We need a delivery robot for hotels. At night there's often one person on the desk, and every toothbrush or sandwich order pulls them away. Staff should put the order in a single closed compartment and type a room number. The robot then calls the lift over Wi-Fi or 4G, drives to the room and opens up for the guest. It has no arms. Plan for 2,000 a year.

It carries 10 kg. A box of 200 x 170 x 180 mm must go in, the compartment's floor should be at least 500 mm up, and half a litre of spilt drink has to stay inside. Lifts are crowded, so it must turn on the spot within a 600 mm circle and be no taller than 1.1 m. Empty, it stays under 65 kg so two people can lift it. It does 1 m/s in corridors, crosses 10 mm lift sills, climbs dry service ramps of up to 10 degrees and stays put on them if the power dies. It must never go down an open staircase, not even from full speed on wet stone. Guests stand right in front of it: the compartment opens within 3 seconds and never squeezes a hand with more than 50 N. The robot stops when it runs into someone, one red button stops all motion, and people can see its status from every side.

Electrically: 24 V, 500 W of drive power, 5 hours on a charge. The dock exists already. Its two level contacts sit one above the other, 30 mm apart, with their middle 108 mm above the floor. We're plastics moulders with an assembly hall. Our moulds open and shut straight, without side cores, and nobody here welds.

## Design

**What ramps, sills and stairs ask of two wheels**

Turning on the spot within 600 mm calls for a round body with two driven wheels on its middle line. I allow 56 kg empty, which is my tally of the pieces. The program's spec carries a rough estimate of 50 kg, so the loads are sized on the heavier one.

- Ramp: 66 kg x 9.81 x sin 10° = 112 N.
- A 10 mm sill: about 146 N of thrust when taken slowly, an estimate.
- Two 6.5 inch hub motors of 6.5 N m: 2 x 6.5 / 0.0825 m = 158 N rated, and twice that at peak. At 139 rpm they reach 1.2 m/s.
- Power gone: a spring-applied brake of 6 N m in each hub holds 2 x 6 / 0.0825 = 145 N.

Hub motors at 250 W each use exactly the 500 W allowed. They need no gearbox or belt between the wheels, where the suspension and battery have to go.

**Keeping the tyres on the floor**

The motors only help if the tyres carry weight. With four casters and two wheels on a rigid base, a 10 mm sill under the leading casters lifts the tyres 10 x 155 / 270 = 5.7 mm clear of the floor. Sprung wheels would follow the floor, but their grip would depend on spring travel and not on payload, and a metre-tall body would sway on them.

So each side gets a rocker: drive wheel at one end, leading caster at the other, pivoting 42 mm ahead of the axle on a 16 mm cross shaft. The lever sets the tyre's share of the pivot load at (115 - 42) / 115 = 63% when rolling ahead without thrust, whatever the payload. Eight degrees each way lets the wheel go 12 mm above or below the casters' line. Rubber buffers end the travel, and a hydraulic damper on each rocker's tail slows the body's pitching.

The trailing casters hang from a fixed 10 mm steel bridge. The battery lies on it with two 40 mm steel counterweights, which keep those casters down. Loaded, they lift only at about 168 N of braking, against the brakes' 145 N.

**Driving back first**

The laser scanner needs a slot 152 degrees wide at about 200 mm height. The battery wants the same height at the body's edge so that it can slide out. They can't share a side. I put the battery behind the face and the scanner at the back, and let the robot travel back first. The face stays free of the slot, and the robot turns round at the guest's door.

The travelling side also carries the charging contacts and two rubber switching edges. Both edges reach 260 mm from the axis, one at shin height and one at 43 to 63 mm for shoes and trays.

For stairs, three rangers look down through the rear shell and see the floor 870 mm ahead, 755 mm before the leading casters. On wet stone at a friction of 0.3, about 300 N on the tyres gives 90 N / 66 kg = 1.4 m/s². That is some 530 mm from 1.2 m/s. Empty and with reaction time it comes to 685 mm. A friction of 0.26 would use up the rest, so the servo driver is set to cap the speed at 1 m/s: at most 685 / 1.2 = 571 mm.

**A door that stays out of the guest's way**

A hinged door some 260 mm wide would swing into the guest. A lifting one would need its own height again above the opening. I make the door a piece of a cylinder of 199 mm radius that turns 90 degrees about the body's own axis, inside the white shell. Nothing leaves the outline.

It hangs from a steel arm on two 6001 bearings, and two rollers guide its foot in an acetal track. A worm gearmotor drives a curved rack at 104 to 30. At 38 degrees a second the stroke takes 2.4 s. The peak of 5 N m at 0.199 m is 25 N at the door's edge. The worm holds the door shut without a brake.

If the drive died or the red button cut it off, the worm alone would hold a caught hand until the back panel was off and the pinion freed. So the pinion sits on its hub by a tolerance ring that slips at 2 N m: 2 x 104 / 30 / 0.199 m = 35 N at the door's edge. The ring may slip anywhere from 1.6 to 2.4 N m, which is 28 to 42 N: above the drive's 25 N and below the 50 N allowed. The hand can push the door back, and the shut door yields to that pull too. A passer-by could open it that way. Whether orders need a latch, which must still let go of a caught hand, is a question I still have to put to the buyer.

The opening is about 255 mm wide and 211 mm high. The liner is one ABS moulding with no hole in its floor; its screws enter blind bosses from below. Its threshold roofs the door track and falls 8 degrees inward. A loose tray of about 600 ml catches spills first.

**Plates and pillars, since nobody welds**

The frame is a stack of laser-cut plates on turned posts and sawn aluminium profile. The base plate is 15 mm steel, because only the webs between its six wheel openings carry the body. The deck is 4 mm steel, and the three plates above are 4 mm aluminium to keep weight low down. Brackets are laser-cut and bent. The joining tab is the exception: with eight in a robot, 16,000 a year justify a blanking die. The wheel carriers are milled from aluminium bar, as the axle seat and pivot bore must lie parallel.

**A round skin from straight-pull moulds**

At 2,000 a year the skin is moulded ABS, 2.5 to 3.5 mm thick. A barrel-shaped skirt in one piece would lock on its core, so skirt and flared body are front and rear halves that pull level. Holes across the pull are drilled in a jig, and the flared shells' screws also hold side trims, which cover the upper part of the seams. Between skirt and body runs a ring of opal polycarbonate, lit from inside and visible from all round.

**Power, stopping and leads**

The battery holds 24 V x 17.5 Ah = 420 Wh. With a tenth kept back to release the brakes, five hours leave 76 W on average. Computer, screen, light ring, scanner, cameras and radio take about 55 W at full load.

The red button feeds the relay for the wheels, the brakes and the door's motor, so pressing it stops both and drops the brakes while the computer stays on. Leads rise through bushed holes, along the lower uprights and then up the back of the liner. None crosses the door's joint, and the motor leads have slack for the rockers.

**Building it up, and getting back in**

The chassis is built from the base plate up: rockers, wheels, bridge, battery, posts, then the deck with its boards. It can be tested bare. Skirt, light ring, bay floor, sill plate, upper shells and liner follow. The head, with door drive and cap, is built and tested on its own uprights and lowered on. Back panel, flared shells and trims close the body.

The cap comes off by two screws in the bay's ceiling. The battery slides out to the front, but only after trims, front shell, front skirt and front stop are off.

**Check against the brief**

Four things are still needed before release, and the model below has none of them: switching edges on the face side, a way to stop within the edges' give, a larger battery, and feet against toppling on the travelling side.

- 10 kg, and the box: met; 98 N midway over the 290 mm between uprights puts about 13 MPa into a 200 mm strip of the 4 mm bay floor, which yields at 160 or more, and the tray's flat floor is about 221 x 191 mm with rounded corners.
- Compartment floor 500 mm up: met, 558 mm on the tray.
- Half a litre of spill: met; standing level the tray holds about 600 ml, and on a 10 degree ramp the rest runs into the liner, about 30 mm deep at its low end under a sill 96 mm up.
- 600 mm circle, 1.1 m height: met, 520 mm and 980 mm.
- 65 kg: met, about 56 kg.
- 1 m/s: met, also with the cap.
- 10 mm sills: to be tested; 146 N against 158 N is thin, though peak torque is in hand.
- Dry 10 degree ramps, and holding there: met on torque. They need a friction of about 0.4, so a wet ramp that steep is beyond it.
- Stairs from full speed on wet stone: to be tested; the capped margin is at least 184 mm.
- Door in 3 s: met, 2.4 s. Under 50 N: to be tested; the drive's peak gives 25 N at the edge and the pinion slips at 28 to 42 N, but the door's own momentum adds to it. The pull that frees a hand is to be tested too.
- Stops on contact: missed on both sides. From 1 m/s the brakes need 66 / (2 x 145) = 0.23 m, and the edges give only 6 and 12 mm, so the body would shove a person along. The scanner must slow it near people, and deeper edges can help, though the 600 mm circle leaves them only 40 mm more; speed and depth have to be worked out together. The edges guard only the travelling side; the face side has range sensors and backs off at 0.15 m/s. The front skirt must carry the same two edges, on a foot as upright as the rear's, and the rim behind it the ribbon switch that feels a toe under the rear skirt. Three more inputs on the base board, and the leads' way past the battery, have to be worked out for them.
- Red button, all-round light: met.
- Room number and lift calls: met in hardware, by a touch screen and a 4G and Wi-Fi modem.
- 24 V, 500 W: met. Five hours: missed at full load. The released brakes take 17 W, which at full load leaves some 4 W for fan, sensors and driving, so it depends on time spent waiting. 4 W is 4 N of push at 1 m/s, too little for 66 kg. The pack must grow by 5 / 0.9 = 5.6 Wh for each watt measured beyond it, at some weight. The draw on a night's rounds has to be measured first, and room for the larger pack found between the counterweights.
- Dock contacts: met, 30 mm apart about 108 mm.
- Straight-pull moulds, no welding: met.

One weak spot still needs a cure, and until then safety against toppling is missed. A push of roughly 40 N on the cap from the face side lifts the trailing casters, and the body leans up to 8 degrees against its dampers. It could topple onto someone, so feet must catch it on the travelling side. Ball feet like the face side's have a gap of 18 mm. When the drive wheels reach the foot of a 10 degree ramp, the floor under such feet is 34 mm up and the body there only 13, so they would be about 3 mm short. With more gap they touch only as the lean ends at 8 degrees. Their place and height have to be worked out, and the push it then stands tested.

The brakes have a release button but no hand lever. If the button's circuit fails, the robot stays locked, perhaps in a lift's doorway, until two people lift it away. I still have to ask the buyer whether that will do; if not, the hubs need brakes with a lever.

design.py (build123d, millimetres) builds the pieces and their assembly, and ends with product, the parts list, where each made piece names the folder of its shop programs. Its other words: bodies: what moves as one, the first standing still; joins: how the copies of a body hold; joints: a tree, each at 0 in the pose drawn; stops: copies that meet at the end of a range; loops: pins that close a linkage; couples: gears, screws, belts and cables; followers: pushed along until they touch; rolls: how it runs on the floor; order: each copy with the way it comes from, and how far; show: about six seconds of the product at work; along: threaded on before the wire is fixed; carries: the load of its use; yearly: how many are made in a year; spec: the ratings, loads, sizes and flows of such a product; drives: what moves each axis; tools: tool points with their payload; harnesses: wires and cables with their ends, holds and runs, cut to length. Part 1 of 4:

FILE: design.py
"""Hotel delivery robot: a round carrier on two hub motors and four casters, with one bay behind a revolving door.

The face looks toward -y; the scanner looks toward +y, the way it travels. Bearings round the body count from the face toward +x.
On each side a damped rocker shares the load between the drive wheel and the leading caster.
The shells' origin is on the floor under the body's axis; plates lie on z = 0.
"""

import functools
from math import acos, atan2, cos, degrees, hypot, pi, radians, sin, sqrt, tan

from build123d import *


# ---------------------------------------------------------------- skin
WALL = 3
SKIRT_WALL = 3.5
SEAM = 0.6
DRAFT, RIB_DRAFT = 1, 0.6
COVE, THIN_COVE, RIB_COVE = 1.5, 1.2, 0.75  # inside radii between walls of 3, between walls of 2.5, and at ribs or behind a crisp edge
FAR = 300  # beyond the body
SKIRT = ((226, 43), (236, 55), (244, 84), (249, 130), (250, 162), (247.5, 202), (243.5, 234))  # radius, height
SKIRT_SEAM_Z = 179
RING = ((243, 234.5), (240, 255))
FLARE = ((240.5, 255.5), (231.5, 305), (221, 380), (214.5, 460), (211.5, 545), (210.5, 638))
COLLAR = ((210.5, 639), (210.3, 740), (209.7, 840), (208.5, 893), (206.5, 935))
RIM = ((215, 27), (218, 50))
RIM_WALL = 2.5
SCOOP = ((-239, 330), (-201, 420), (-167, 520), (-144, 638), (-141, 668))  # y, height of the bevel round the shield
OPENING_R = 201
SHIELD_R = 199.5
SHIELD_TIP, SHIELD_TOP = 420, 637.5
SHIELD_LAP = 6
DRIP_LEDGE = (191.2, 2, 0.6)  # inner radius, thickness, rise
JAMB_Y = -139
JAMB_Z = 760
SHOULDER_Z = 893
SHOULDER_R = 52
CAP_TILT = 10
CAP_BAND = ((208, 820), (199, 990))
CROWN = ((0, 59.5), (182, 49.5), (199, 39), (216, -62))  # radius, height over the shoulders' plane
CAP_LAP = 8
CAP_EAR_Z = 836
BROW_R = 163
BROW_LEAN = 25
FLANK = ((100, -124), (147, -142))
SCREEN_AT = (0, 80, 970)
SCREEN_TILT = 7.5
PLINTH = (220, 142, 18)  # width, depth, corner
GLASS = (208, 132, 13)
GLASS_T = 2
DISPLAY = (172, 108)  # the lit area of an 8 inch panel
MODULE = (184, 116, 9)
GRILLE_AT = (150, 62)
GRILLE_PITCH = 6
GRILLE_D = 2
TRIM = (44, 455, 785)  # width, foot, top
TRIM_T = 2.5
TRIM_SCREW_Z, TRIM_BOSS, INSERT = 763, (8, 8), (4, 4)  # across, long
TAPE = 0.1  # the gap under the trims and the bond line under the bezels
BEZEL = (54, 21)
BEZEL_Z = 166
BEZEL_BEARINGS = (-47, 0, 47)  # three more look the way it travels
RANGER = (34, 11, 22)  # width, height, length
PANEL_HALF = 28  # the back panel's half angle
SCAN_SLOT = (76, 187, 207)  # half angle, foot, top
VENTS = (5, 120, 5, 14, 345)  # count, length, width, pitch, middle
DROP_SLOT = (104, 24, 560)  # width, height, middle
SAFETY_EDGE = (65, 146, 15, 10)  # half angle, middle, width, height over the skirt
FOOT_EDGE = (62, 53, 20, 20)  # half angle, middle, width, height over the chin
CHIN_R, CHIN_X, CHIN_ROOT_Y, CHIN_H = 240, 218, 30, 36  # the upright seat of the foot edge
TAIL_D, TAIL_L, TAIL_HOLE = 4.5, 8, 11  # the hole passes an edge's JST SM plug
RECESS_Y = 197
PANE = (104, 40, 2)
BUTTON_Z = 785
JACK_Z, JACK_HOLE = 756, 8.2  # 5.5 x 2.1 socket for the hand charger
BUTTON_X = 40
BUTTON_HOLES = (22.3, 16.2)  # IEC 60947-5-1 mounting holes

# ---------------------------------------------------------------- chassis
BASE_R, BASE_Z, BASE_T = 211, 30, 15  # only the webs between its six wheel openings carry the body
BASE_TOP = BASE_Z + BASE_T
BASE_BREAK = 0.3  # its cut edges are broken on both faces
WHEEL_D, WHEEL_W, TRACK = 165, 45, 360  # 6.5 inch hub servo
AXLE_D, AXLE_FLAT, AXLE_END = 16, 7, 66
AXLE_Z = WHEEL_D / 2
WHEEL_NOTCH = (153, 82, 18)  # x, half length, corner
ROCKER_X, ROCKER_Y, ROCK = 133, 42, 8  # the wheel follows the floor 12 above and below the line of the casters
CARRIER = (30, 35)  # flat bar
CARRIER_ENDS, CARRIER_STEP, CARRIER_TAIL_Z, CARRIER_TOP = (-60, 90), 28, 78, 100
CARRIER_Z = CARRIER_TOP - CARRIER[1]
CLAMP_Y, CLAMP_GAP, CARRIER_TAP = 16, 0.5, 15
CLAMP_Z = AXLE_Z + AXLE_FLAT
ARM_SCREW_Y = (58, 82)
ARM_PIN_AT, ARM_PIN_DEPTH = (8, 70), 12  # two pins keep each leading caster in the middle of its pocket
ARM_PIN_D, ARM_PIN_BORE, ARM_PIN_L = 5, 3, 20
JOURNAL_D, JOURNAL_PLAY, END_FLOAT = 16, 0.05, 0.2
BUSH_D, BUSH_L, BUSH_GRIP, BUSH_FLANGE = 20, 12, 0.04, (24, 2)  # ISO 2795, r7 in H7
JOURNAL_END = ROCKER_X + CARRIER[0] / 2 + BUSH_FLANGE[1] + END_FLOAT
END_WASHER = (6.4, 25, 1.5)
PEDESTAL, PEDESTAL_FOOT = (20, 50), (20, 64)  # bright flat bar
PEDESTAL_SCREW_Y, PEDESTAL_TAP = (29, 55), 13
PEDESTAL_X = ROCKER_X - (CARRIER[0] + PEDESTAL[0]) / 2 - BUSH_FLANGE[1]
ROCKER_BUFFER = (20, 8, 6, 8)  # across, high, thread, stud
DAMPER_Y, DAMPER_FOOT_Z, DAMPER_TOP_Z = -36, 71.5, 192  # it strokes 11 each way
DAMPER_TUBE, DAMPER_ROD, DAMPER_EYE, EYE_PLAY = (15, 92), (6, 60), 14, 0.06  # across, long
DAMPER_PIN, DAMPER_TAP = (8, 16, 6, 11), 13  # ISO 7379: shoulder, its length, thread, its length
DAMPER_X = ROCKER_X - (CARRIER[0] + DAMPER_PIN[1]) / 2
HANGER, HANGER_HOLES = (40, 6, 24), (30, 6)  # leg, wall and length of an equal angle
HANGER_X = DAMPER_X - DAMPER_PIN[1] / 2 - HANGER[1]
CASTER_X, CASTER_Y, CASTER_H, CASTER_D, CASTER_W, CASTER_TRAIL = 70, 135, CARRIER_TOP, 75, 24, 20
CASTER_PLATE, CASTER_PLATE_T, CASTER_HOLES, CASTER_ROOM, CASTER_THROAT, CASTER_SWAY = 60, 3, 46, 121, 88, (-6, 4)
BALL_UNIT_AT, BALL_UNIT, BALL_D, BALL_Z = (32, -198), (20, 9, 10, 12), 12, 24  # across, high, thread, stud; they meet the floor before it can tip backward
HEAVY_T, PLATE_T, SHEET_T, STRAP_T = 10, 3, 2, 1.5
BRIDGE_TOP, BRIDGE_POSTS = CASTER_H + HEAVY_T, ((80, -44), (140, -114))
BRIDGE_SIDE = ((96, -30), (96, -52), (122, -52), (122, -34), (152, -34), (152, -160), (80, -208), (30, -213))
WEIGHT_R, WEIGHT_T, WEIGHT_STEPS, WEIGHT_HOLES = 233, 40, ((80, -128), (56, -174)), ((134, -150), (78, -194))
POST_D, POST_TAP = 16, 16
POSTS = ((168, 98), (-168, 98), (168, -98), (-168, -98), (0, 90))  # none in front, where the battery comes out
BATTERY, BATTERY_Y = (100, 140, 80), -120  # it slides out under its straps once the front stop is off
STRAP_X, STRAP_Y, STRAP_W = 66, 40, 20
BATTERY_STOP, BATTERY_STOP_HOLES = (56, 20, 24), (18, 13)  # width, foot, height
PAD, PAD_SQUEEZED = (90, 104, 3), 2
STAIR_SENSORS = ((0, 178), (0, -186))  # they look straight down, and guard it when it creeps, docks or backs off at 0.15 m/s
STAIR_EARS, STAIR_EYE = 17, 14
RIM_SCREW_R, RIM_BEARINGS = 202, (-55, 0, 55)
SCANNER_Y, SCANNER_Z, SCANNER_HOLES, SCANNER_FOOT = 174, 142, 43, (16, 114)
SCANNER_T, SCANNER_WEB_Y = 4, 134
GUARD_WALL, GUARD_LIP_Z, GUARD_Z, GUARD_TOP, GUARD_R = 2.5, 177, 183, 218, (244.1, 241)  # its edge follows the skirt
GUARD_KNEE, GUARD_SPLAY, GUARD_LUGS, GUARD_EYE = (36, 142), 23, ((70, 114), (212, 54)), 53
CHARGE_FOOT, CHARGE_T = (14, 193), 4
BLOCK, BLOCK_Y, BLOCK_Z, BLOCK_WALL, BLOCK_BOSS = (96, 56, 17), 228, 108, 2.5, 15
STRIP, STRIP_PITCH, STRIP_STUD = (82, 14, 2), 30, 33

# ---------------------------------------------------------------- frame
DECK_R, DECK_Z, DECK_T = 226, 222, 4
DECK_TOP = DECK_Z + DECK_T
PROFILE, PROFILE_BORE, UPRIGHT, UPRIGHT_TAP = 20, 4.2, 322, 15  # 20 x 20 profile with 6 mm slots
LOWER_UPRIGHT, UPPER_UPRIGHT = (145, 98), (149, 64)
FLOOR_R, FLOOR_Z = 192, DECK_TOP + UPRIGHT
FLOOR_TOP = FLOOR_Z + DECK_T
TOP_R, TOP_EAR_R, TOP_EAR, TOP_Z = 179, 198, 35, FLOOR_TOP + UPRIGHT
TOP_TOP = TOP_Z + DECK_T
SILL_R, SILL_TOP = 194, 612
SILL_Z = SILL_TOP - DECK_T
SPACER_D, SPACER_L, SPACER_TAP = 12, SILL_Z - FLOOR_TOP, 12
SPACERS = ((172, -62), (-172, -62), (120, 135), (-120, 135))
TAB_W, TAB_HOLES, TAB_FOOT, TAB_LEG = 40, 11, 34, 52
SKIRT_TAB_X, FLARE_TAB_X, PANEL_TAB_Y = 241, 206.5, 204.5
SKIRT_LUG = (120, 172)
SHIELD_LUG = (80, -167)
FEET = ((168, -36), (148, 89))
SHOULDER_LUG = (78, 174)
LEDGE, LEDGE_R, LEDGES_Y = (30, 2.6), 200, (-60, 150)  # the cap's edge rests on them when it is leant on
LED_R, LED_Z, LED_WALL = 224.5, 232, 2.5
RING_SCREW_R, RING_BEARINGS, RING_LUG_Z = 214, (26, 64), 252
GROMMET_HOLE = 28
DECK_GROMMETS = ((85, -68), (-85, -68), (28, 55), (-8, 55), (-62, 55), (-108, 66), (8, -68))
RISER_GROMMET, TOP_GROMMET = (80, 140), (52, 165)
FAN_AT, FAN, FAN_HOLES = (168, 45), (60, 15), 50  # 60 mm fan
DRIVER_AT, DRIVER, DRIVER_HOLES = (0, -145), (130, 97, 31), (70, 30)
COMPUTER_AT, COMPUTER, COMPUTER_HOLES = (0, -45), (150, 110, 48), (81, 35)
RADIO_AT, RADIO, RADIO_HOLES = (0, -142), (80, 56, 24), 46
FLANGE_T = 2.5
BOARD_T, BOARD_INSET, BOARD_CORNER, STANDOFF = 1.6, 4.5, 2, 12
POWER_BOARD, POWER_BOARD_AT = (150, 90), (0, 143)
BASE_BOARD, BASE_BOARD_AT = (100, 66), (0, -8)
DOOR_BOARD, DOOR_BOARD_AT = (76, 50), (-61, 140)
CAMERA, CAMERA_Y, CAMERA_LEG, CAMERA_TILT, CAMERA_ON_LEG = (90, 25, 25), 157, 88, 15, 22
CAMERA_HOLES, CAMERA_FOOT, WINDOW_RISE = 22.5, (18, 138), 100  # two M3, 45 apart
# The drop rangers see the floor 870 ahead and 270 to each side: 755 before the leading casters, against at most 571 to notice and stop from 1 m/s on wet stone.
DROP_RANGER, DROP_HOLES, DROP_PITCH, DROP_SPLAY = (24, 20, 12), 8, 30, 15
DROP_FOOT, DROP_KNEE_Y, DROP_LEG, DROP_TILT = (36, 150), 163, 48, 40

# ---------------------------------------------------------------- bay
BAY_X, BAY_Y, BAY_R, BAY_CORNER, BAY_DRAFT = 136, 111, 179, 22, 1.1
BAY_FRONT_CORNER, BAY_FOOT_CORNER = 10, 8
BAY_TOP, BAY_SILL, CHEEK_Y, CHEEK_Z, CHEEK_LEAN = TOP_Z - 1.5, 651, -131, 652, 3
BAY_BOSSES, BAY_BOSS_H = ((74, -138), (100, 91)), 13  # blind, so that the liner holds what is spilt
THRESHOLD_HALF, THRESHOLD_R, THRESHOLD_FALL, THRESHOLD_LIP_Z, KERB_Z = 44, 194.5, 8, 644, 657
TRAY, TRAY_Y, TRAY_WALL, TRAY_DRAFT = (238, 208, 16), -22, 2.6, 12
LINER_GATE, GATE_RELIEF = (0, TRAY_Y), 12  # a hole in the bay floor clears the gate's stub
LAMP_AT, LAMP = (0, 92), (226, 12, 6)
LAMP_NOTCH_X = -108
HEADER_HALF, HEADER_R, HEADER_FOOT, HEADER_TOP, HEADER_WALL = 45, 160.5, 868, 899.5, 2.5
HEADER_LIP_R, HEADER_SCREW_R, HEADER_BEARINGS = 176, 168, (-36, 0, 36)

# ---------------------------------------------------------------- door
DOOR_R, DOOR_Z, DOME_Z, DOME_R, DOOR_GAP = 199, 639, 852, 58, 2
DOOR_TOP = DOME_Z + DOME_R
DOOR_HALF, DOOR_SWING, DOOR_FLANGE_R, DOOR_DRAFT = 49, 90, 124, 0.8
DOOR_SCREW_R, DOOR_SCREW_BEARINGS = 132, (-26, 0, 26)
ROLLER_R, ROLLER_D, ROLLER_BEARINGS = 186.5, 12, (-51, 51)  # they drop into the track beside the threshold
GROOVE, TRACK_WALL, TRACK_Z, TRACK_H, TRACK_HALF, TRACK_FEET = 13, 2.5, 619, 14, 100, (-88, -14, 14, 88)
ARM_T, SPOKE = 4, 30
ARM_Z = DOOR_TOP - WALL - ARM_T
BEARING = (12, 17.1, 28, 8)  # 6001: bore, inner ring, outside, width
BEARING_Z = ARM_Z - 2 * BEARING[3]
HUB_D, HUB_LIP, HUB_BORE, HUB_SCREW_R = 50, 3, 24, 19.5
DOWEL_D, DOWEL_L, DOWEL_HOLE = 3, 10, 3.1  # ISO 2338 m6, pressed into the hub and free in the arm; dowels, pegs and the motor's pilot fix the gears' centre distance
PEG_HOLE, PEG_PLAY, PEG_L, PEG_BEARINGS = 5, 0.1, 3, (104, 166)
MOTOR_PILOT = (14, 2)
PIVOT_D, PIVOT_SPIGOT, PIVOT_SHOULDER, PIVOT_BORE = 24, 10, 16, 5.5
MODULE_M, RACK_TEETH, PINION_TEETH, BACKLASH, FACE_W = 2, 104, 30, 0.4, 8
RACK_R = MODULE_M * RACK_TEETH / 2
PINION_Y = RACK_R + MODULE_M * PINION_TEETH / 2
RACK_Z = ARM_Z - FACE_W
RACK_SPAN, RACK_SCREW_R, RACK_SCREW_BEARINGS = (83, 187), 91, (93, 135, 177)
SHAFT_D, SHAFT_FLAT, SHAFT_L = 8, 3, 15  # 8 mm D shaft
PINION_Z, PINION_TOP, PINION_HUB, SET_SCREW_Z = TOP_TOP + 1, ARM_Z - 1, 26, 885
SLIP_RING, SLIP_GRIP = (20, 22, PINION_TOP - RACK_Z), 0.04  # seat on the hub, bore of the pinion, length; the ring is squeezed by the grip at both
GEARMOTOR_HOLES = ((-12, 14), (-12, -14), (28, 14), (28, -14))  # 58 x 40 gearbox: four M4 on 40 x 28
SWITCH_STANDOFF = 25
SWITCH_Z = TOP_Z + SWITCH_STANDOFF + PLATE_T
SWITCH_R, SWITCH_HOLES, SWITCH_BACK, SWITCH_TRAVEL = 52, 9.5, 8.8, 2.5
BUFFER_R, BUFFER_D = 80, 14
SWITCH_PLATE_SCREWS = ((-36, -36), (-40, -72), (-72, -40))
CAP_POSTS = ((85, 77), (-85, 77))
WELL_Z = TOP_TOP + SPACER_L
SPEAKER_D, SPEAKER_Z = 36, 944

CLEAR = {2: 2.4, 3: 3.4, 4: 4.5, 5: 5.5, 6: 6.6}  # ISO 273 clearance holes
WIDE_M4 = 5  # where the screws of one moulding stand 300 and more apart
SUNK_M3 = 6.8  # countersink for ISO 10642 M3
STANDOFF_HOLE = 4.2
EDGE = 0.5  # lead-in chamfer

BOTTOM = (Align.CENTER, Align.CENTER, Align.MIN)
TOP = (Align.CENTER, Align.CENTER, Align.MAX)
SIDES = (1, -1)
CAP_PLANE = Plane(Location((0, 0, SHOULDER_Z), (CAP_TILT, 0, 0)))
SCREEN_PLANE = Plane(Location(SCREEN_AT, (SCREEN_TILT, 0, 0)))


def polar(r, bearing):
    return r * sin(radians(bearing)), -r * cos(radians(bearing))


def pair(x, y):
    return [(x, y), (-x, y)]


def four(x, y, about=(0, 0)):
    return [(about[0] + i * x, about[1] + j * y) for j in SIDES for i in SIDES]


def slope(angle):
    return tan(radians(angle))


def level(z):
    return Plane.XY.offset(z)


def upright(y):
    """The plane at y, with x across and z up; its normal points to -y."""
    return Plane.XZ.offset(-y)


def across(profile, z):
    """The first coordinate of a spline at the height z."""
    curve, low, high = Edge.make_spline([Vector(p) for p in profile]), 0, 1
    for _ in range(24):
        middle = (low + high) / 2
        low, high = (middle, high) if curve.position_at(middle).Y < z else (low, middle)
    return curve.position_at(low).X


def inset(profile, depth):
    """A rising profile moved toward the axis by depth, square to itself."""
    near = [(profile[max(k - 1, 0)], profile[min(k + 1, len(profile) - 1)]) for k in range(len(profile))]
    return [(r - depth * hypot(1, (b[0] - a[0]) / (b[1] - a[1])), z) for (r, z), (a, b) in zip(profile, near)]


@functools.cache
def skin(profile, depth=0.0, past=0.0):
    """The round body that lies depth under a profile, run straight on past both ends."""
    points = inset(profile, depth)
    with BuildPart() as body:
        for r, z in points:
            with BuildSketch(level(z)):
                Circle(r)
        loft()
        for (r, z), align in ((points[0], TOP), (points[-1], BOTTOM)) if past else ():
            with Locations((0, 0, z)):
                Cylinder(r, past, align=align)
    return body.part


def swept(section, start=0, end=360, rounds=()):
    """A polygon of (radius, height) turned from one bearing to another. rounds: its rounded corners, each with its radius."""
    way = Vector(*polar(1, start))
    with BuildPart() as body:
        with BuildSketch(Plane((0, 0, 0), way, way.cross(Vector(0, 0, 1)))) as outline:
            with BuildLine():
                Polyline(*section, close=True)
            make_face()
            for corner, radius in rounds:
                fillet(outline.vertices().sort_by_distance(corner)[0], radius)
        revolve(axis=Axis.Z, revolution_arc=end - start)
    return body.part


def sector(start, end):
    return swept([(0, 0), (2 * FAR, 0), (2 * FAR, 4 * FAR), (0, 4 * FAR)], start, end)


def brick(x0, x1, y0, y1, z0, z1):
    return Solid.make_box(abs(x1 - x0), abs(y1 - y0), abs(z1 - z0), Plane((min(x0, x1), min(y0, y1), min(z0, z1))))


def drafted(plane, at, width, depth, corner, height, angle):
    """A rounded block on a plane, which narrows by the angle on its way to the height."""
    with BuildPart() as body:
        for rise, less in ((0, 0), (height, abs(height) * slope(angle))):
            with BuildSketch(plane.offset(rise)):
                with Locations(at):
                    RectangleRounded(width - 2 * less, depth - 2 * less, max(corner - less, 0.5))
        loft(ruled=True)
    return body.part


def inside_corners(part, where, shortest=10, bluntest=30):
    """The sharp inside edges of a moulding; where picks them by their middles."""
    normals = {}
    for face in part.faces():
        for edge in face.edges():
            if edge.length > shortest and where(edge @ 0.5):
                normals.setdefault(edge, []).append(face.normal_at(edge @ 0.5))
    return [edge for edge, n in normals.items() if n[0].get_angle(n[-1]) > bluntest and part.solid().is_inside(edge @ 0.5 + (n[0] - n[-1]) / 20)]


@functools.cache
def scoop(depth=0.0):
    """What the bevel round the shield takes off the front of the body."""
    points = inset(SCOOP, -depth)
    with BuildPart() as body:
        with BuildSketch(Plane.YZ.offset(-FAR)):
            with BuildLine():
                Spline(*points)
                Polyline(points[-1], (points[-1][0], JAMB_Z), (-FAR, JAMB_Z), (-FAR, points[0][1]), points[0])
            make_face()
        extrude(amount=2 * FAR, dir=(1, 0, 0))
    return body.part


def shield_outline(lap=0.0):
    """The shield's U, where the bevel meets the opening's radius, run through the front of the body."""
    heights = (424, 436, 460, 500, 560, 620, 660)
    side = [(sqrt(OPENING_R**2 - across(SCOOP, z) ** 2), z) for z in heights]
    curve = Edge.make_spline([Vector(p) for p in [(-x, z) for x, z in side[::-1]] + [(0, SHIELD_TIP)] + side])
    points = [curve.position_at(k / 24) + curve.tangent_at(k / 24).cross(Vector(0, 0, lap)) for k in range(25)]
    with BuildPart() as body:
        with BuildSketch(upright(-100)):
            with BuildLine():
                Spline(*points)
                Line(points[-1], points[0])
            make_face()
        extrude(amount=FAR, dir=(0, -1, 0))
    return body.part


def shoulder(back=0.0, up=0.0):
    """The right upper shell's side view as a body: jamb, round corner and rising top edge, drafted along x."""
    with BuildPart() as body:
        for x in (0, FAR):
            ease = (x - FLANK[1][0]) * slope(DRAFT)
            front = JAMB_Y + back + ease
            top = [(y, SHOULDER_Z + up - ease + y * slope(CAP_TILT)) for y in (front, FAR)]
            foot = (front - 9, DOOR_Z - 41)
            with BuildSketch(Plane.YZ.offset(x)) as view:
                with BuildLine():
                    TangentArc((front, JAMB_Z), foot, tangent=(0, -1))
                    Polyline((front, JAMB_Z), *top, (FAR, foot[1]), foot)
                make_face()
                fillet(view.vertices().sort_by_distance(top[0])[0], SHOULDER_R)
        loft(ruled=True)
    return body.part


@functools.cache
def dome(depth=0.0, foot=DOOR_Z):
    """The door's body of revolution, depth under its face."""
    top = lambda r: (r, DOOR_TOP - depth + (DOOR_SCREW_R + 1 - r) * slope(DOOR_DRAFT))
    with BuildPart() as body:
        with BuildSketch(Plane.YZ) as section:
            Polygon((0, foot), (DOOR_R - depth, foot), top(DOOR_R - depth), top(0), align=None)
            fillet(section.vertices().sort_by_distance(top(DOOR_R))[0], DOME_R - depth)
        revolve(axis=Axis.Z)
    return body.part


def brow(depth=0.0):
    """The notch in the cap's front: an arc over the door's dome, and a flank out to each jamb."""
    (x0, y0), (x1, y1) = FLANK
    way = Vector(x1 - x0, y1 - y0).normalized()
    with BuildPart() as body:
        for z in (CAP_BAND[0][1] - 10, CAP_BAND[1][1] - 30):
            apex = y0 - x0 * way.Y / way.X + (depth + (z - DOME_Z) * slope(3)) / way.X
            with BuildSketch(level(z)):
                Polygon((0, apex), (-FAR * way.X, apex + FAR * way.Y), (0, -2 * FAR), (FAR * way.X, apex + FAR * way.Y), align=None)
        loft(ruled=True)
        edge = BROW_R - depth / cos(radians(BROW_LEAN))
        low, high = DOOR_TOP - 12, DOOR_TOP + 60
        cone = [(edge - (z - DOOR_TOP) * slope(BROW_LEAN), z) for z in (low, high)]
        add(swept([(0, JAMB_Z), (cone[0][0], JAMB_Z), *cone, (0, high)], 180, 540), mode=Mode.SUBTRACT)
    return body.part


@functools.cache
def cap_body(depth=0.0):
    """The cap as a solid, depth under its face: band, bevel, tilted crown and screen plinth, less the brow."""
    top, edge, rim, foot = CROWN
    points = [(0, top[1] - depth), (edge[0] - depth / 3, edge[1] - depth), (rim[0] - 0.9 * depth, rim[1] - 0.6 * depth), (foot[0] - depth, foot[1] - depth)]
    with BuildPart() as body:
        with BuildSketch(Plane(CAP_PLANE.origin, -CAP_PLANE.y_dir, -CAP_PLANE.x_dir)) as section:
            with BuildLine():
                TangentArc(*points[:2], tangent=(1, 0))
                Polyline(*points[1:], (0, points[-1][1]), points[0])
            make_face()
            fillet(section.vertices().sort_by_distance(points[1])[0], 16 - depth)
            fillet(section.vertices().sort_by_distance(points[2])[0], 6 - depth)
        revolve(axis=Axis(CAP_PLANE.origin, CAP_PLANE.z_dir))
        (r0, z0), (r1, z1) = CAP_BAND
        add(swept([(0, z0 - depth), (r0 - depth, z0 - depth), (r1 - depth, z1), (0, z1)]), mode=Mode.INTERSECT)
        width, length, corner = PLINTH
        add(drafted(SCREEN_PLANE.offset(-depth * (1 + GLASS_T / WALL)), (0, 0), width - 2 * depth, length - 2 * depth, corner - depth, -18, -2 * SCREEN_TILT))
        if depth:
            fillet(body.faces().filter_by(SCREEN_PLANE).edges(), RIB_COVE)
        add(brow(depth), mode=Mode.SUBTRACT)
        if depth:
            fillet([edge for edge in body.edges() if brow(depth).distance_to(edge @ 0.5) < 0.01], COVE)
    return body.part


def taper(plane, at, d0, d1, height):
    """A round boss or hole that starts on a plane."""
    with BuildPart() as body:
        with BuildSketch(Plane(plane.from_local_coords(Vector(at)), plane.x_dir, -plane.y_dir)):
            with BuildLine():
                Polyline((0, 0), (d0 / 2, 0), (d1 / 2, height), (0, height), close=True)
            make_face()
        revolve(axis=Axis(plane.from_local_coords(Vector(at)), plane.z_dir))
    return body.part


def lug(at, z, radius, way, length, thick=WALL):
    """A flat lug with a round end at a screw; it widens toward its root, which lies at the bearing way."""
    with BuildPart() as body:
        with BuildSketch(Plane(Location((*at, z), (0, 0, way)))):
            with BuildLine():
                nose = CenterArc((0, 0), radius, 3, 174)
                root = radius + length * slope(3)
                Polyline(nose @ 1, (-root, -length), (root, -length), nose @ 0)
            make_face()
        extrude(amount=thick, dir=(0, 0, 1))
    return body.part


def tongue(at, z, side, radius, way, length):
    """A lug that lies along the mould's pull, over (1) or under (-1) a plate's face at z: both faces have draft, and it stands on two ribs."""
    ease = slope(RIB_DRAFT)
    with BuildPart() as body:
        with BuildSketch(Plane.YZ):
            Polygon((-length, 0), (radius, (length + radius) * ease), (radius, WALL - radius * ease), (-length, WALL + length * ease), align=None)
        extrude(amount=2 * radius, both=True)
        add(lug((0, 0), -WALL, radius - 0.1, 0, length - 1, 3 * WALL), mode=Mode.INTERSECT)
        with Locations(*pair(3, 3)):
            Box(1.2, length, 1, align=(Align.CENTER, Align.MAX, Align.MIN))
    return body.part.moved(Location((*at, z), (0, 0, way)) * Rot(0, 90 - 90 * side, 0))


def sunk(place):
    """The hole of a countersunk M3 screw whose head is at the place."""
    depth = (SUNK_M3 - CLEAR[3]) / 2
    return swept([(0, -9), (CLEAR[3] / 2, -9), (CLEAR[3] / 2, -depth), (SUNK_M3 / 2 + 2, 2), (0, 2)]).moved(place)


def folded(path, thick, width, plane=Plane.YZ):
    """Sheet bent along the middle line path, with an inside radius of one thickness."""
    with BuildPart() as body:
        with BuildSketch(plane):
            with BuildLine():
                points = [Vector(p) for p in path]
                normals = [(b - a).normalized().cross(Vector(0, 0, 1)) for a, b in zip(points, points[1:])]
                mitres = [normals[0], *((a + b) / (1 + a.dot(b)) for a, b in zip(normals, normals[1:])), normals[-1]]
                turns = [1 if a.cross(b).Z > 0 else -1 for a, b in zip(normals, normals[1:])]
                faces = [[p + m * (side * thick / 2) for p, m in zip(points, mitres)] for side in SIDES]
                for side, face in zip(SIDES, faces):
                    FilletPolyline(*face, radius=[thick * (1.5 + side * turn / 2) for turn in turns])
                for end in (0, -1):
                    Line(faces[0][end], faces[1][end])
            make_face()
        extrude(amount=width / 2, both=True)
    return body.part


def hat(end, leg, low, high):
    return [(-end, low), (-leg, low), (-leg, high), (leg, high), (leg, low), (end, low)]


def holes(points, diameter):
    """Round holes in the sketch that is being drawn."""
    with Locations(*points):
        Circle(diameter / 2, mode=Mode.SUBTRACT)


def band(inner, outer, start, end):
    """A flat arc between two radii and two bearings."""
    with BuildSketch() as sketch:
        with BuildLine():
            for r in (inner, outer):
                ThreePointArc(*(polar(r, a) for a in (start, (start + end) / 2, end)))
            for a in (start, end):
                Line(polar(inner, a), polar(outer, a))
        make_face()
    return sketch.sketch


def tooth(teeth):
    """One 20 degree involute tooth at bearing 0, each flank an arc through root, pitch circle and tip."""
    pitch = MODULE_M * teeth / 2
    base = pitch * cos(radians(20))
    roll = lambda r: tan(acos(min(base / r, 1))) - acos(min(base / r, 1))
    half = lambda r: degrees((pi * MODULE_M - BACKLASH) / 4 / pitch + roll(pitch) - roll(r))
    radii = (pitch - 1.35 * MODULE_M, pitch, pitch + MODULE_M)
    with BuildSketch() as sketch:
        with BuildLine():
            for side in SIDES:
                ThreePointArc(*(polar(r, side * half(r)) for r in radii))
            for r in radii[::2]:
                Line(polar(r, half(r)), polar(r, -half(r)))
        make_face()
    return sketch.sketch


def facing(at, way):
    """The place at a point whose z points the given way: a screw's head looks that way."""
    return Plane(at, z_dir=way).location


def down(points, z):
    return [Pos(x, y, z) for x, y in points]


def up(points, z):
    return [Location((x, y, z), (180, 0, 0)) for x, y in points]


def board_holes(size, about=(0, 0)):
    return four(size[0] / 2 - BOARD_INSET, size[1] / 2 - BOARD_INSET, about)


def seam_screws(profile, heights, half, cover=0):
    """The countersunk screws beside the side seams, in the front (-1) or rear (1) half, or in a cover that lies on it."""
    return [facing((side * round(across(profile, z) + cover - 0.7, 1), half * TAB_HOLES, z), (side, 0, 0)) for side in SIDES for z in heights]


def buffer_y(face_z, rubber_z, angle):
    """Where a buffer stands whose rim meets a level face of the carrier once the rocker has turned by the angle."""
    return round(ROCKER_Y + (rubber_z - AXLE_Z - (face_z - AXLE_Z) / cos(radians(angle))) / slope(angle) + ROCKER_BUFFER[0] / 2, 1)


SKIRT_SCREW_Z = (DECK_Z - TAB_LEG,)
FLARE_SCREW_Z = (FLOOR_Z - TAB_LEG, FLOOR_TOP + TAB_LEG)
SHELL_SCREWS = [at for half in SIDES for at in seam_screws(FLARE, FLARE_SCREW_Z, half, TAPE + TRIM_T)]
TRIM_SEAT = round(across(COLLAR, TRIM_SCREW_Z), 1)
TRIM_INSERTS = [facing((side * (TRIM_SEAT - TAPE), 0, TRIM_SCREW_Z), (side, 0, 0)) for side in SIDES]
TRIM_SCREWS = [at * Pos(0, 0, 2 * TAPE + TRIM_T - 0.7) for at in TRIM_INSERTS]
EDGE_TAIL, FOOT_TAIL = (facing((*polar(r + 1, a), z), (*polar(1, a), 0)) for r, a, z in ((across(SKIRT, SAFETY_EDGE[1]), 160, SAFETY_EDGE[1]), (CHIN_R, 200, FOOT_EDGE[1] + 3)))
PANEL_SCREW_Z = (SILL_TOP + TAB_LEG, TOP_Z - TAB_LEG)
PANEL_SCREWS = [facing((side * TAB_HOLES, round(across(COLLAR, z) - 0.7, 1), z), (0, 1, 0)) for z in PANEL_SCREW_Z for side in SIDES]
LINER_SCREWS = [p for at in BAY_BOSSES for p in pair(*at)]
WINDOW_Z = (FLOOR_Z - WINDOW_RISE, SILL_TOP + WINDOW_RISE)
RIM_SCREWS = [polar(RIM_SCREW_R, a + turn) for turn in (0, 180) for a in RIM_BEARINGS]
RING_SCREWS = [polar(RING_SCREW_R, a + turn) for turn in range(0, 360, 90) for a in RING_BEARINGS]
TRACK_SCREWS = [polar(ROLLER_R, a + DOOR_SWING / 2) for a in TRACK_FEET]
STAIR_SCREWS = [(x + side * STAIR_EARS, y) for x, y in STAIR_SENSORS for side in SIDES]
BRIDGE_FEET = [p for at in BRIDGE_POSTS for p in pair(*at)]
PEDESTAL_SCREWS = [(side * PEDESTAL_X, y) for side in SIDES for y in PEDESTAL_SCREW_Y]
ARM_PINS = [(ROCKER_X + x, y) for x, y in pair(*ARM_PIN_AT)]
PEDESTAL_THREADS = up([(0, y) for y in PEDESTAL_SCREW_Y], 0)
WEIGHT_SCREWS = [p for at in WEIGHT_HOLES for p in pair(*at)]
GUARD_SCREWS = [p for at in GUARD_LUGS for p in pair(*at)]
HANGER_SCREWS = four(HANGER_X + HANGER_HOLES[0], HANGER_HOLES[1], (0, DAMPER_Y))
CASTERS = four(CASTER_X, CASTER_Y)
CASTER_SCREWS = [p for at in CASTERS for p in four(CASTER_HOLES / 2, CASTER_HOLES / 2, at)]
STRAP_SCREWS = four(STRAP_X, STRAP_Y, (0, BATTERY_Y))
BATTERY_END = (BATTERY[1] + 1) / 2
BATTERY_STOP_SCREWS = four(BATTERY_STOP_HOLES[0], BATTERY_END + BATTERY_STOP_HOLES[1], (0, BATTERY_Y))
DROOP_BUFFERS = pair(ROCKER_X, buffer_y(CARRIER_Z, BASE_TOP + ROCKER_BUFFER[1], ROCK))
BUMP_BUFFERS = pair(ROCKER_X, buffer_y(CARRIER_TAIL_Z, CASTER_H - ROCKER_BUFFER[1], -ROCK))
HUB_DOWELS = [polar(HUB_SCREW_R, a) for a in (45, 225)]
RACK_PEGS = [polar(RACK_SCREW_R, a) for a in PEG_BEARINGS]
HUB_SCREWS = [polar(HUB_SCREW_R, a) for a in range(0, 360, 90)]
DOOR_SCREWS = [polar(DOOR_SCREW_R, a) for a in DOOR_SCREW_BEARINGS]
RACK_SCREWS = [polar(RACK_SCREW_R, a) for a in RACK_SCREW_BEARINGS]
HEADER_SCREWS = [polar(HEADER_SCREW_R, a) for a in HEADER_BEARINGS]
ROLLERS = [polar(ROLLER_R, a) for a in ROLLER_BEARINGS]
MOTOR_SCREWS = [(x, PINION_Y + y) for x, y in GEARMOTOR_HOLES]
RADIO_SCREWS = pair(RADIO_HOLES, RADIO_AT[1])
DECK_STANDOFFS = board_holes(POWER_BOARD, POWER_BOARD_AT) + board_holes(BASE_BOARD, BASE_BOARD_AT)
SWITCH_SCREWS = [(-SPOKE / 2 - SWITCH_BACK, -SWITCH_R + side * SWITCH_HOLES / 2)[::order] for order in SIDES for side in SIDES]
BUFFERS = [(-(SPOKE + BUFFER_D) / 2, -BUFFER_R)[::order] for order in SIDES]

STRAP_PATH = hat(STRAP_X + 10, (BATTERY[0] + 1 + STRAP_T) / 2, STRAP_T / 2, BATTERY[2] + PAD_SQUEEZED + STRAP_T / 2)
BATTERY_STOP_PATH = [(STRAP_T / 2, BATTERY_STOP[2]), (STRAP_T / 2, STRAP_T / 2), (BATTERY_STOP[1], STRAP_T / 2)]
SCANNER_RISE, SCANNER_WEB = DECK_Z - SCANNER_Z + SCANNER_T / 2, SCANNER_WEB_Y - SCANNER_FOOT[1]
SCANNER_PATH = [(-9, SCANNER_T / 2), (SCANNER_WEB, SCANNER_T / 2), (SCANNER_WEB, SCANNER_RISE), (90, SCANNER_RISE)]
DROP_KNEE = Location((0, DROP_KNEE_Y - DROP_FOOT[1], SHEET_T / 2), (DROP_TILT, 0, 0))
DROP_SEATS = [DROP_KNEE * Location((k * DROP_PITCH, DROP_LEG - DROP_RANGER[1] / 2, SHEET_T / 2), (0, 0, -k * DROP_SPLAY)) for k in (-1, 0, 1)]
DROP_PATH = [(-7, SHEET_T / 2), *(tuple((DROP_KNEE * Pos(0, run)).position)[1:] for run in (0, DROP_LEG))]
CHARGE_REACH = BLOCK_Y - CHARGE_FOOT[1] - CHARGE_T / 2
CHARGE_PATH = [(-8, CHARGE_T / 2), (12, CHARGE_T / 2), (CHARGE_REACH, 26), (CHARGE_REACH, BLOCK_Z - BASE_TOP + BLOCK[1] / 2)]
TAB_PATH = [(-TAB_FOOT - 8, PLATE_T / 2), (-PLATE_T / 2, PLATE_T / 2), (-PLATE_T / 2, TAB_LEG + 6)]
CAMERA_KNEE = Location((0, CAMERA_Y - CAMERA_FOOT[1], CAMERA_LEG), (-CAMERA_TILT, 0, 0))
CAMERA_SEAT = CAMERA_KNEE * Location((0, SHEET_T / 2, CAMERA_ON_LEG), (-90, 0, 0))
CAMERA_PATH = [(-10, SHEET_T / 2), (CAMERA_KNEE.position.Y, SHEET_T / 2), *(tuple((CAMERA_KNEE * Pos(0, 0, run)).position)[1:] for run in (0, CAMERA_ON_LEG + 12))]


# ---------------------------------------------------------------- shells
def half_shell(profile, wall, half, tab_x, heights):
    """The front (-1) or rear (1) half of a shell, with two ribs for each joining tab."""
    with BuildPart() as pads:
        for side in SIDES:
            for z in heights:
                add([drafted(upright(0), (side * (tab_x + 18), z + rise), 40, 1.8, 0.5, -half * 60, -RIB_DRAFT) for rise in (4.5, -4.5)])
        add(brick(-tab_x, tab_x, -FAR, FAR, 0, 4 * FAR), mode=Mode.SUBTRACT)
        add(skin(profile, wall / 2), mode=Mode.INTERSECT)
    with BuildPart() as shell:
        add(skin(profile))
        add(skin(profile, wall, 5), mode=Mode.SUBTRACT)
        split(bisect_by=upright(half * SEAM / 2), keep=Keep.TOP if half < 0 else Keep.BOTTOM)
        add(pads.part & brick(-FAR, FAR, half * SEAM / 2, half * FAR, 0, 4 * FAR))
        fillet(inside_corners(shell.part, lambda at: abs(at.X) > tab_x), RIB_COVE)
    return shell.part


def tongue_hole(at, z):
    return taper(level(z - WALL - 1), at, CLEAR[4], CLEAR[4], 2 * WALL + 2)


def skirt_half(half):
    r = across(SKIRT, SKIRT_SEAM_Z)
    with BuildPart() as shell:
        add(half_shell(SKIRT, SKIRT_WALL, half, SKIRT_TAB_X, SKIRT_SCREW_Z))
        add(swept([(r + out, SKIRT_SEAM_Z + rise) for out, rise in ((-0.6, -0.3), (1, -1), (1, 1), (-0.6, 0.3))], 90 * half, 90 * half + 180), mode=Mode.SUBTRACT)
        for at in pair(SKIRT_LUG[0], half * SKIRT_LUG[1]):
            add(tongue(at, DECK_TOP, 1, 8, 90 + 90 * half, 55) & skin(SKIRT, SKIRT_WALL / 2))
        fillet(inside_corners(shell.part, lambda at: at.Z > DECK_TOP + WALL), COVE)
    return shell.part


def skirt_holes(half):
    return [*(sunk(at) for at in seam_screws(SKIRT, SKIRT_SCREW_Z, half)), *(tongue_hole(at, DECK_TOP) for at in pair(SKIRT_LUG[0], half * SKIRT_LUG[1]))]


def bezel_openings(half):
    middle = across(SKIRT, BEZEL_Z) - SKIRT_WALL / 2
    spots = [(polar(middle, a), (RANGER[0] + 6) * abs(cos(radians(a))) + SKIRT_WALL * abs(sin(radians(a)))) for a in BEZEL_BEARINGS]
    return [drafted(upright(-half * (y + 25)), (x, BEZEL_Z), width, RANGER[1] + 4.5, 4, -half * 50, -DRAFT) for (x, y), width in spots]


def make_front_skirt(drilled=True):
    with BuildPart() as skirt:
        add(skirt_half(-1))
        add(bezel_openings(-1), mode=Mode.SUBTRACT)
        if drilled:
            add(skirt_holes(-1), mode=Mode.SUBTRACT)
    return skirt.part


def rear_skirt_openings():
    half, foot, top = SCAN_SLOT
    slot = swept([(235, foot + 1), (255, foot - 1), (255, top + 1), (235, top - 1)], 180 - half, 180 + half)
    return [slot, drafted(upright(BLOCK_Y), (0, BLOCK_Z), BLOCK[0] + 1.5, BLOCK[1] + 1.5, 8, -30, -DRAFT), *bezel_openings(1)]


def chin(depth=0.0):
    """Where the rear skirt runs straight down and isn't tucked in; with depth, what lies so far behind its faces."""
    with BuildPart() as body:
        add(drafted(upright(CHIN_ROOT_Y), (0, SKIRT[0][1] + CHIN_H / 2), 2 * (CHIN_X - depth), CHIN_H - 2 * depth, 6 - depth, CHIN_ROOT_Y - CHIN_R - 1, RIB_DRAFT))
        Cylinder(CHIN_R - depth, FAR, align=BOTTOM, mode=Mode.INTERSECT)
    return body.part


def make_rear_skirt(drilled=True):
    with BuildPart() as skirt:
        add(skirt_half(1))
        add(chin() - skin(SKIRT, SKIRT_WALL / 2, 5))
        add([chin(SKIRT_WALL), *rear_skirt_openings()], mode=Mode.SUBTRACT)
        fillet(inside_corners(skirt.part, lambda at: SKIRT_WALL < at.Z - SKIRT[0][1] < CHIN_H), COVE)
        if drilled:
            add([*skirt_holes(1), *(taper(Plane(at), (0, 0), TAIL_HOLE, TAIL_HOLE, -TAIL_L) for at in (EDGE_TAIL, FOOT_TAIL))], mode=Mode.SUBTRACT)
    return skirt.part


def scan_room(depth=0.0):
    """The wedge that the scanner's beam sweeps; with depth, what lies so far behind its floor and wall."""
    x, y = GUARD_KNEE
    with BuildPart() as room:
        for z in (GUARD_Z + GUARD_WALL - depth, DECK_TOP):
            knee = y - depth / cos(radians(GUARD_SPLAY / 2)) - (z - GUARD_Z) * slope(DRAFT)
            side = [(x, knee), (FAR, knee - (FAR - x) * slope(GUARD_SPLAY)), (FAR, FAR)]
            with BuildSketch(level(z)):
                Polygon(*side, *[(-u, v) for u, v in side[::-1]], align=None)
        loft(ruled=True)
        fillet(room.faces().sort_by(Axis.Z)[0].edges().sort_by(Axis.Y)[:3], THIN_COVE + depth)
    return room.part


def guard_outline(top=GUARD_TOP):
    (low, high), floor = GUARD_R, GUARD_Z + GUARD_WALL
    return swept([(0, GUARD_Z), (low, GUARD_Z), (low, floor), (low + (high - low) * (top - floor) / (GUARD_TOP - floor), top), (0, top)])


def make_slot_guard():
    """Floor and back wall of the scanner's slot, whose roof is the deck: it shuts fingers out from tyres, fan and wiring."""
    r, lug_z, lean, half = GUARD_R[0], GUARD_TOP - GUARD_WALL, 0.15, SCAN_SLOT[0] - 1
    with BuildPart() as guard:
        add(scan_room(GUARD_WALL))
        add(guard_outline(), mode=Mode.INTERSECT)
        for x, y in GUARD_SCREWS:
            add(lug((x, y), lug_z, 6, 180 - GUARD_SPLAY * x / abs(x), 11, GUARD_WALL))
            add(taper(level(GUARD_TOP), (x, y), 9.4, 9.2, DECK_Z - GUARD_TOP))
            add(taper(level(lug_z), (x, y), WIDE_M4, WIDE_M4 + 0.2, DECK_Z - lug_z), mode=Mode.SUBTRACT)
        add(scan_room(), mode=Mode.SUBTRACT)
        add(swept([(r - 1, GUARD_Z), (r - 1 - lean, GUARD_LIP_Z), (r - WALL + lean, GUARD_LIP_Z), (r - WALL, GUARD_Z)], 180 - half, 180 + half))
        fillet(inside_corners(guard.part, lambda at: r - 2 * WALL < at.Y < r - 2), THIN_COVE)
        fillet(inside_corners(guard.part, lambda at: at.Y > r - 2 or at.Z > lug_z + 1), RIB_COVE)
        with BuildSketch(level(GUARD_Z)):
            with Locations((0, SCANNER_Y)):
                Circle(GUARD_EYE / 2)
            with Locations(*POSTS[:2]):
                Circle(POST_D / 2 + 1)
        extrude(amount=GUARD_WALL, mode=Mode.SUBTRACT)
    return guard.part


def bezel_bore():
    return drafted(upright(-SKIRT[4][0] - 3), (0, BEZEL_Z), RANGER[0], RANGER[1], 5, -16, -0.5)


def make_sensor_bezel():
    with BuildPart() as bezel:
        with BuildSketch(upright(-FAR)):
            with Locations((0, BEZEL_Z)):
                SlotOverall(*BEZEL)
        extrude(amount=-FAR / 3)
        add(skin(SKIRT, -TAPE), mode=Mode.SUBTRACT)
        add(drafted(upright(-SKIRT[4][0] - 3), (0, BEZEL_Z), RANGER[0] + 3.6, RANGER[1] + 3.6, 6.8, -12, DRAFT))
        add(skin(SKIRT, -TAPE - 1.2), mode=Mode.INTERSECT)
        add(bezel_bore(), mode=Mode.SUBTRACT)
    return bezel.part


def make_rim():
    (r0, z0), (r1, z1) = RIM
    with BuildPart() as rim:
        for a in RIM_BEARINGS:
            add(lug(polar(RIM_SCREW_R, a), z0, 8, a, r0 - RIM_SCREW_R - 1))
        add(swept([(r0, z0), (r1, z1), (r1 - RIM_WALL, z1), (r0 - RIM_WALL, z0)], -89.9, 89.9))
        with Locations(*down(RIM_SCREWS[:3], BASE_Z)):
            Hole(CLEAR[4] / 2)
    return rim.part


def make_diffuser():
    """Half of the light ring; the flared shells close round its upstand."""
    (r0, z0), (r1, z1) = RING
    upstand = [(r1 - WALL, z1), (r1 - WALL - 1, z1 + 5), (r1 - 2 * WALL, z1 + 5), (r1 - 2 * WALL - 0.5, RING_LUG_Z)]
    with BuildPart() as arc:
        add(swept([(r0, z0), (r1, z1), *upstand, (r1 - WALL + 0.5, RING_LUG_Z), (r0 - WALL, z0)], -89.95, 89.95))
        for a in (side * a for a in RING_BEARINGS for side in SIDES):
            add(lug(polar(RING_SCREW_R, a), RING_LUG_Z, 6, a, r1 - WALL - 2 - RING_SCREW_R))
        with Locations(*down(RING_SCREWS, z1)):
            Hole(WIDE_M4 / 2)
    return arc.part


def led_carrier_bores():
    return [taper(level(DECK_TOP), at, CLEAR[4] + 0.5, CLEAR[4], RING_LUG_Z - DECK_TOP) for at in RING_SCREWS[:2]]

def make_led_carrier():
    high = RING_LUG_Z - LED_Z
    lean = high * slope(DRAFT) / 1.5
    with BuildPart() as arc:
        add(swept([(LED_R, LED_Z), (LED_R - lean, RING_LUG_Z), (LED_R - LED_WALL + lean, RING_LUG_Z), (LED_R - LED_WALL, LED_Z)], 0.2, 89.8))
        for a, at in zip(RING_BEARINGS, RING_SCREWS):
            add(taper(level(LED_Z), at, 9.6, 9, high))
            add(taper(level(LED_Z), at, 9.6, 9.3, DECK_TOP - LED_Z))
            add(drafted(Plane(Location((*at, LED_Z), (0, 0, a))), (0, -6.3), 2.4, 6.4, 0.6, high, DRAFT / 1.5))
        add(led_carrier_bores(), mode=Mode.SUBTRACT)
    return arc.part


def shell_holes(half):
    return [taper(Plane(at), (0, 0), CLEAR[3], CLEAR[3], -2 * WALL) for at in seam_screws(FLARE, FLARE_SCREW_Z, half, 1)]


def make_front_shell(drilled=True):
    with BuildPart() as bevel:
        add(skin(FLARE, WALL / 2))
        add(scoop(WALL), mode=Mode.INTERSECT)
    with BuildPart() as shell:
        add(half_shell(FLARE, WALL, -1, FLARE_TAB_X, FLARE_SCREW_Z))
        add(bevel.part)
        add(scoop(), mode=Mode.SUBTRACT)
        add(shield_outline(), mode=Mode.SUBTRACT)
        Cylinder(SHIELD_R + 0.3, 4 * FAR, align=BOTTOM, mode=Mode.SUBTRACT)
        fillet(inside_corners(shell.part, lambda at: at.Z < SHIELD_TIP, bluntest=10), COVE)
        if drilled:
            add(shell_holes(-1), mode=Mode.SUBTRACT)
    return shell.part


def recess(z, width, height, depth=0.0):
    """A flat-bottomed recess in the back; with depth, what lies so far behind its faces."""
    return drafted(upright(RECESS_Y - depth), (0, z), width + 2 * depth, height + 2 * depth, 10 + depth, -30, -3)


def camera_window(z):
    return drafted(upright(RECESS_Y - WALL - 1), (0, z), PANE[0] - 12, PANE[1] - 10, 5, -WALL - 2, -3)


def vents():
    count, length, width, pitch, middle = VENTS
    return [drafted(upright(RECESS_Y + 10), (0, middle + (k - count // 2) * pitch), length, width - 0.6, 2, -30, -DRAFT) for k in range(count)]


def drop_slot():
    return drafted(upright(RECESS_Y), (0, DROP_SLOT[2]), *DROP_SLOT[:2], 5, -30, -DRAFT)


def make_rear_shell(drilled=True):
    seat = (WINDOW_Z[0], PANE[0] + 1, PANE[1] + 1)
    with BuildPart() as shell:
        add(half_shell(FLARE, WALL, 1, FLARE_TAB_X, FLARE_SCREW_Z))
        add(recess(*seat, WALL) & skin(FLARE, WALL / 2))
        fillet(inside_corners(shell.part, lambda at: at.Y > RECESS_Y + 1), RIB_COVE)
        add([recess(*seat), camera_window(WINDOW_Z[0]), drop_slot(), *vents()], mode=Mode.SUBTRACT)
        if drilled:
            add(shell_holes(1), mode=Mode.SUBTRACT)
    return shell.part


def drip_ledge(under, over):
    """The ledge inside the shield's top edge, from so far under its upper face to so far over it."""
    inner, _, rise = DRIP_LEDGE
    face = [(SHIELD_R - 1, SHIELD_TOP), (inner, SHIELD_TOP + rise)]
    return swept([(r, z - under) for r, z in face] + [(r, z + over) for r, z in face[::-1]], -THRESHOLD_HALF, THRESHOLD_HALF)


def make_shield(drilled=True):
    """Its ledge reaches in under the threshold's lip, and sheds drips outward."""
    with BuildPart() as shield:
        Cylinder(SHIELD_R, SHIELD_TOP, align=BOTTOM)
        Cylinder(SHIELD_R - WALL, SHIELD_TOP, align=BOTTOM, mode=Mode.SUBTRACT)
        add(shield_outline(SHIELD_LAP), mode=Mode.INTERSECT)
        add(drip_ledge(DRIP_LEDGE[1], 0))
        for z, side in zip((SILL_TOP, FLOOR_Z), SIDES):
            for at in pair(*SHIELD_LUG):
                add(tongue(at, z, side, 7, 0, 25) & Solid.make_cylinder(SHIELD_R - WALL / 2, 4 * FAR))
                if drilled:
                    add(tongue_hole(at, z), mode=Mode.SUBTRACT)
    return shield.part


LIP_R = COLLAR[0][0] - WALL - 0.4  # the lap inside the flared shells


def lip(foot):
    """The section of the upper shell's lip, down to the height foot."""
    return [(LIP_R, foot), (LIP_R, DOOR_Z), (LIP_R + 2, DOOR_Z), (LIP_R + 2, DOOR_Z + 7), (LIP_R - 2.5, DOOR_Z + 1), (LIP_R - 2.5, foot)]


def cap_ledge(y):
    root = sqrt(LIP_R**2 - (abs(y) - LEDGE[0] / 2) ** 2) + WALL
    under_edge = Plane(CAP_PLANE.origin + Vector(root, 0, -CAP_LAP - SEAM / 2), CAP_PLANE.y_dir, (1, 0, 0))
    return drafted(under_edge, (y, -LEDGE[1] / 2), *LEDGE, 0.5, -48, RIB_DRAFT) - Solid.make_cylinder(LEDGE_R, 4 * FAR)


def make_right_shell(drilled=True):
    with BuildPart() as room:
        add(swept([(0, FLOOR_Z), (OPENING_R, FLOOR_Z), (OPENING_R, CAP_EAR_Z - 10), (OPENING_R + 9, TOP_TOP), (0, TOP_TOP)], -90, 270))
        add(shoulder(WALL, 2))
    with BuildPart() as jamb:
        add(skin(COLLAR, WALL / 2), rotation=(0, 0, 180))
        add(brick(FLANK[0][0], FAR, -FAR, JAMB_Y + 25, 0, SHOULDER_Z - 25), mode=Mode.INTERSECT)
        add(room.part, mode=Mode.SUBTRACT)
    with BuildPart() as shell:
        add(skin(COLLAR), rotation=(0, 0, 180))
        add(skin(COLLAR, WALL, 5), rotation=(0, 0, 180), mode=Mode.SUBTRACT)
        add(sector(20, 180 - PANEL_HALF - 0.1), mode=Mode.INTERSECT)
        add(jamb.part)
        add(shoulder(), mode=Mode.INTERSECT)
        add(swept(lip(DOOR_Z - 6), DOOR_HALF + 4, 180 - PANEL_HALF - 3, [((LIP_R, DOOR_Z), THIN_COVE)]))
        leg = swept(lip(SILL_TOP), 0, 180)
        for at in FEET:
            add(lug(at, SILL_Z, 7, 90, 60, DOOR_Z - 3 - SILL_Z) & leg)
            add(tongue(at, SILL_TOP, 1, 6.5, 90, 50) & Solid.make_cylinder(LIP_R - 1, 4 * FAR))
            if drilled:
                add(tongue_hole(at, SILL_TOP), mode=Mode.SUBTRACT)
        for rest in (*(cap_ledge(y) for y in LEDGES_Y), tongue(SHOULDER_LUG, TOP_Z, -1, 6.5, 90, 60)):
            add(rest & Solid.make_cylinder(LIP_R, 4 * FAR).rotate(Axis.Z, 180))
        fillet(inside_corners(shell.part, lambda at: at.Y < JAMB_Y + 10 or 1 < at.Z - DOOR_Z < 2 * WALL), COVE)
        fillet(inside_corners(shell.part, lambda at: at.Z > CAP_EAR_Z and at.X > FLANK[0][0] + LEDGE[0]), RIB_COVE)
        seat = Plane(TRIM_INSERTS[0])
        add(taper(seat.offset(-1), (0, 0), TRIM_BOSS[0] + 0.4, TRIM_BOSS[0], 1 - TRIM_BOSS[1]))
        add(taper(seat.offset(1), (0, 0), INSERT[0], INSERT[0], -2 - TRIM_BOSS[1]), mode=Mode.SUBTRACT)
        if drilled:
            add(tongue_hole(SHOULDER_LUG, TOP_Z), mode=Mode.SUBTRACT)
    return shell.part


def make_left_shell(drilled=True):
    with BuildPart() as shell:
        mirror(make_right_shell(drilled), about=Plane.YZ)
    return shell.part


PANEL_RECESSES = ((WINDOW_Z[1], PANE[0] + 1, PANE[1] + 1), (BUTTON_Z - 7, 2 * BUTTON_X + 30, 64))


def make_back_panel():
    with BuildPart() as panel:
        add(skin(COLLAR))
        add(skin(COLLAR, WALL, 5), mode=Mode.SUBTRACT)
        add(sector(180 - PANEL_HALF + 0.1, 180 + PANEL_HALF - 0.1), mode=Mode.INTERSECT)
        split(bisect_by=CAP_PLANE.offset(0.8), keep=Keep.BOTTOM)
        for seat in PANEL_RECESSES:
            add(recess(*seat, WALL) & skin(COLLAR, WALL / 2))
            add(recess(*seat), mode=Mode.SUBTRACT)
        fillet(inside_corners(panel.part, lambda at: at.Y > RECESS_Y + 1 or at.Z > WINDOW_Z[1] + PANE[1] / 2 + WALL), RIB_COVE)
        for at in PANEL_SCREWS:
            add(taper(upright(PANEL_TAB_Y), (at.position.X, at.position.Z), 8, 9, -3.5))
        add([camera_window(WINDOW_Z[1]), *(sunk(at) for at in PANEL_SCREWS)], mode=Mode.SUBTRACT)
        with BuildSketch(upright(RECESS_Y)):
            with Locations((0, BUTTON_Z)):
                Circle(BUTTON_HOLES[0] / 2)
            with Locations(*pair(BUTTON_X, BUTTON_Z)):
                Circle(BUTTON_HOLES[1] / 2)
            with Locations((0, JACK_Z)):
                Circle(JACK_HOLE / 2)
        extrude(amount=WALL, mode=Mode.SUBTRACT)
    return panel.part


TRIM_BED = FLARE + COLLAR[1:]


def trim_holes():
    return [sunk(Rot(0, 0, -90) * at) for at in SHELL_SCREWS + TRIM_SCREWS if at.position.X > 0]


def make_side_trim():
    width, foot, top = TRIM
    with BuildPart() as trim:
        with BuildSketch(upright(-FAR)):
            with Locations((0, (foot + top) / 2)):
                SlotOverall(top - foot, width, rotation=90)
        extrude(amount=-FAR / 2)
        add(skin(TRIM_BED, -TAPE - TRIM_T), mode=Mode.INTERSECT)
        add([skin(TRIM_BED, -TAPE), *trim_holes()], mode=Mode.SUBTRACT)
    return trim.part


def make_pane():
    with BuildPart() as pane:
        with BuildSketch():
            RectangleRounded(*PANE[:2], 9.5)
        extrude(amount=PANE[2])
    return pane.part


# ---------------------------------------------------------------- cap
def under_cap():
    """What lies below the cap's edge: it laps into the upper shells, and its ears follow their round corners."""
    edge = lambda y: (y, SHOULDER_Z - CAP_LAP + y * slope(CAP_TILT))
    ear, corner = (JAMB_Y + 0.3, CAP_EAR_Z), edge(JAMB_Y + 15)
    with BuildPart() as body:
        with BuildSketch(Plane.YZ):
            with BuildLine():
                RadiusArc(ear, corner, SHOULDER_R + 1)
                Polyline(corner, edge(FAR), (FAR, JAMB_Z), (-FAR, JAMB_Z), (-FAR, CAP_EAR_Z), ear)
            make_face()
        extrude(amount=FAR, both=True)
    return body.part
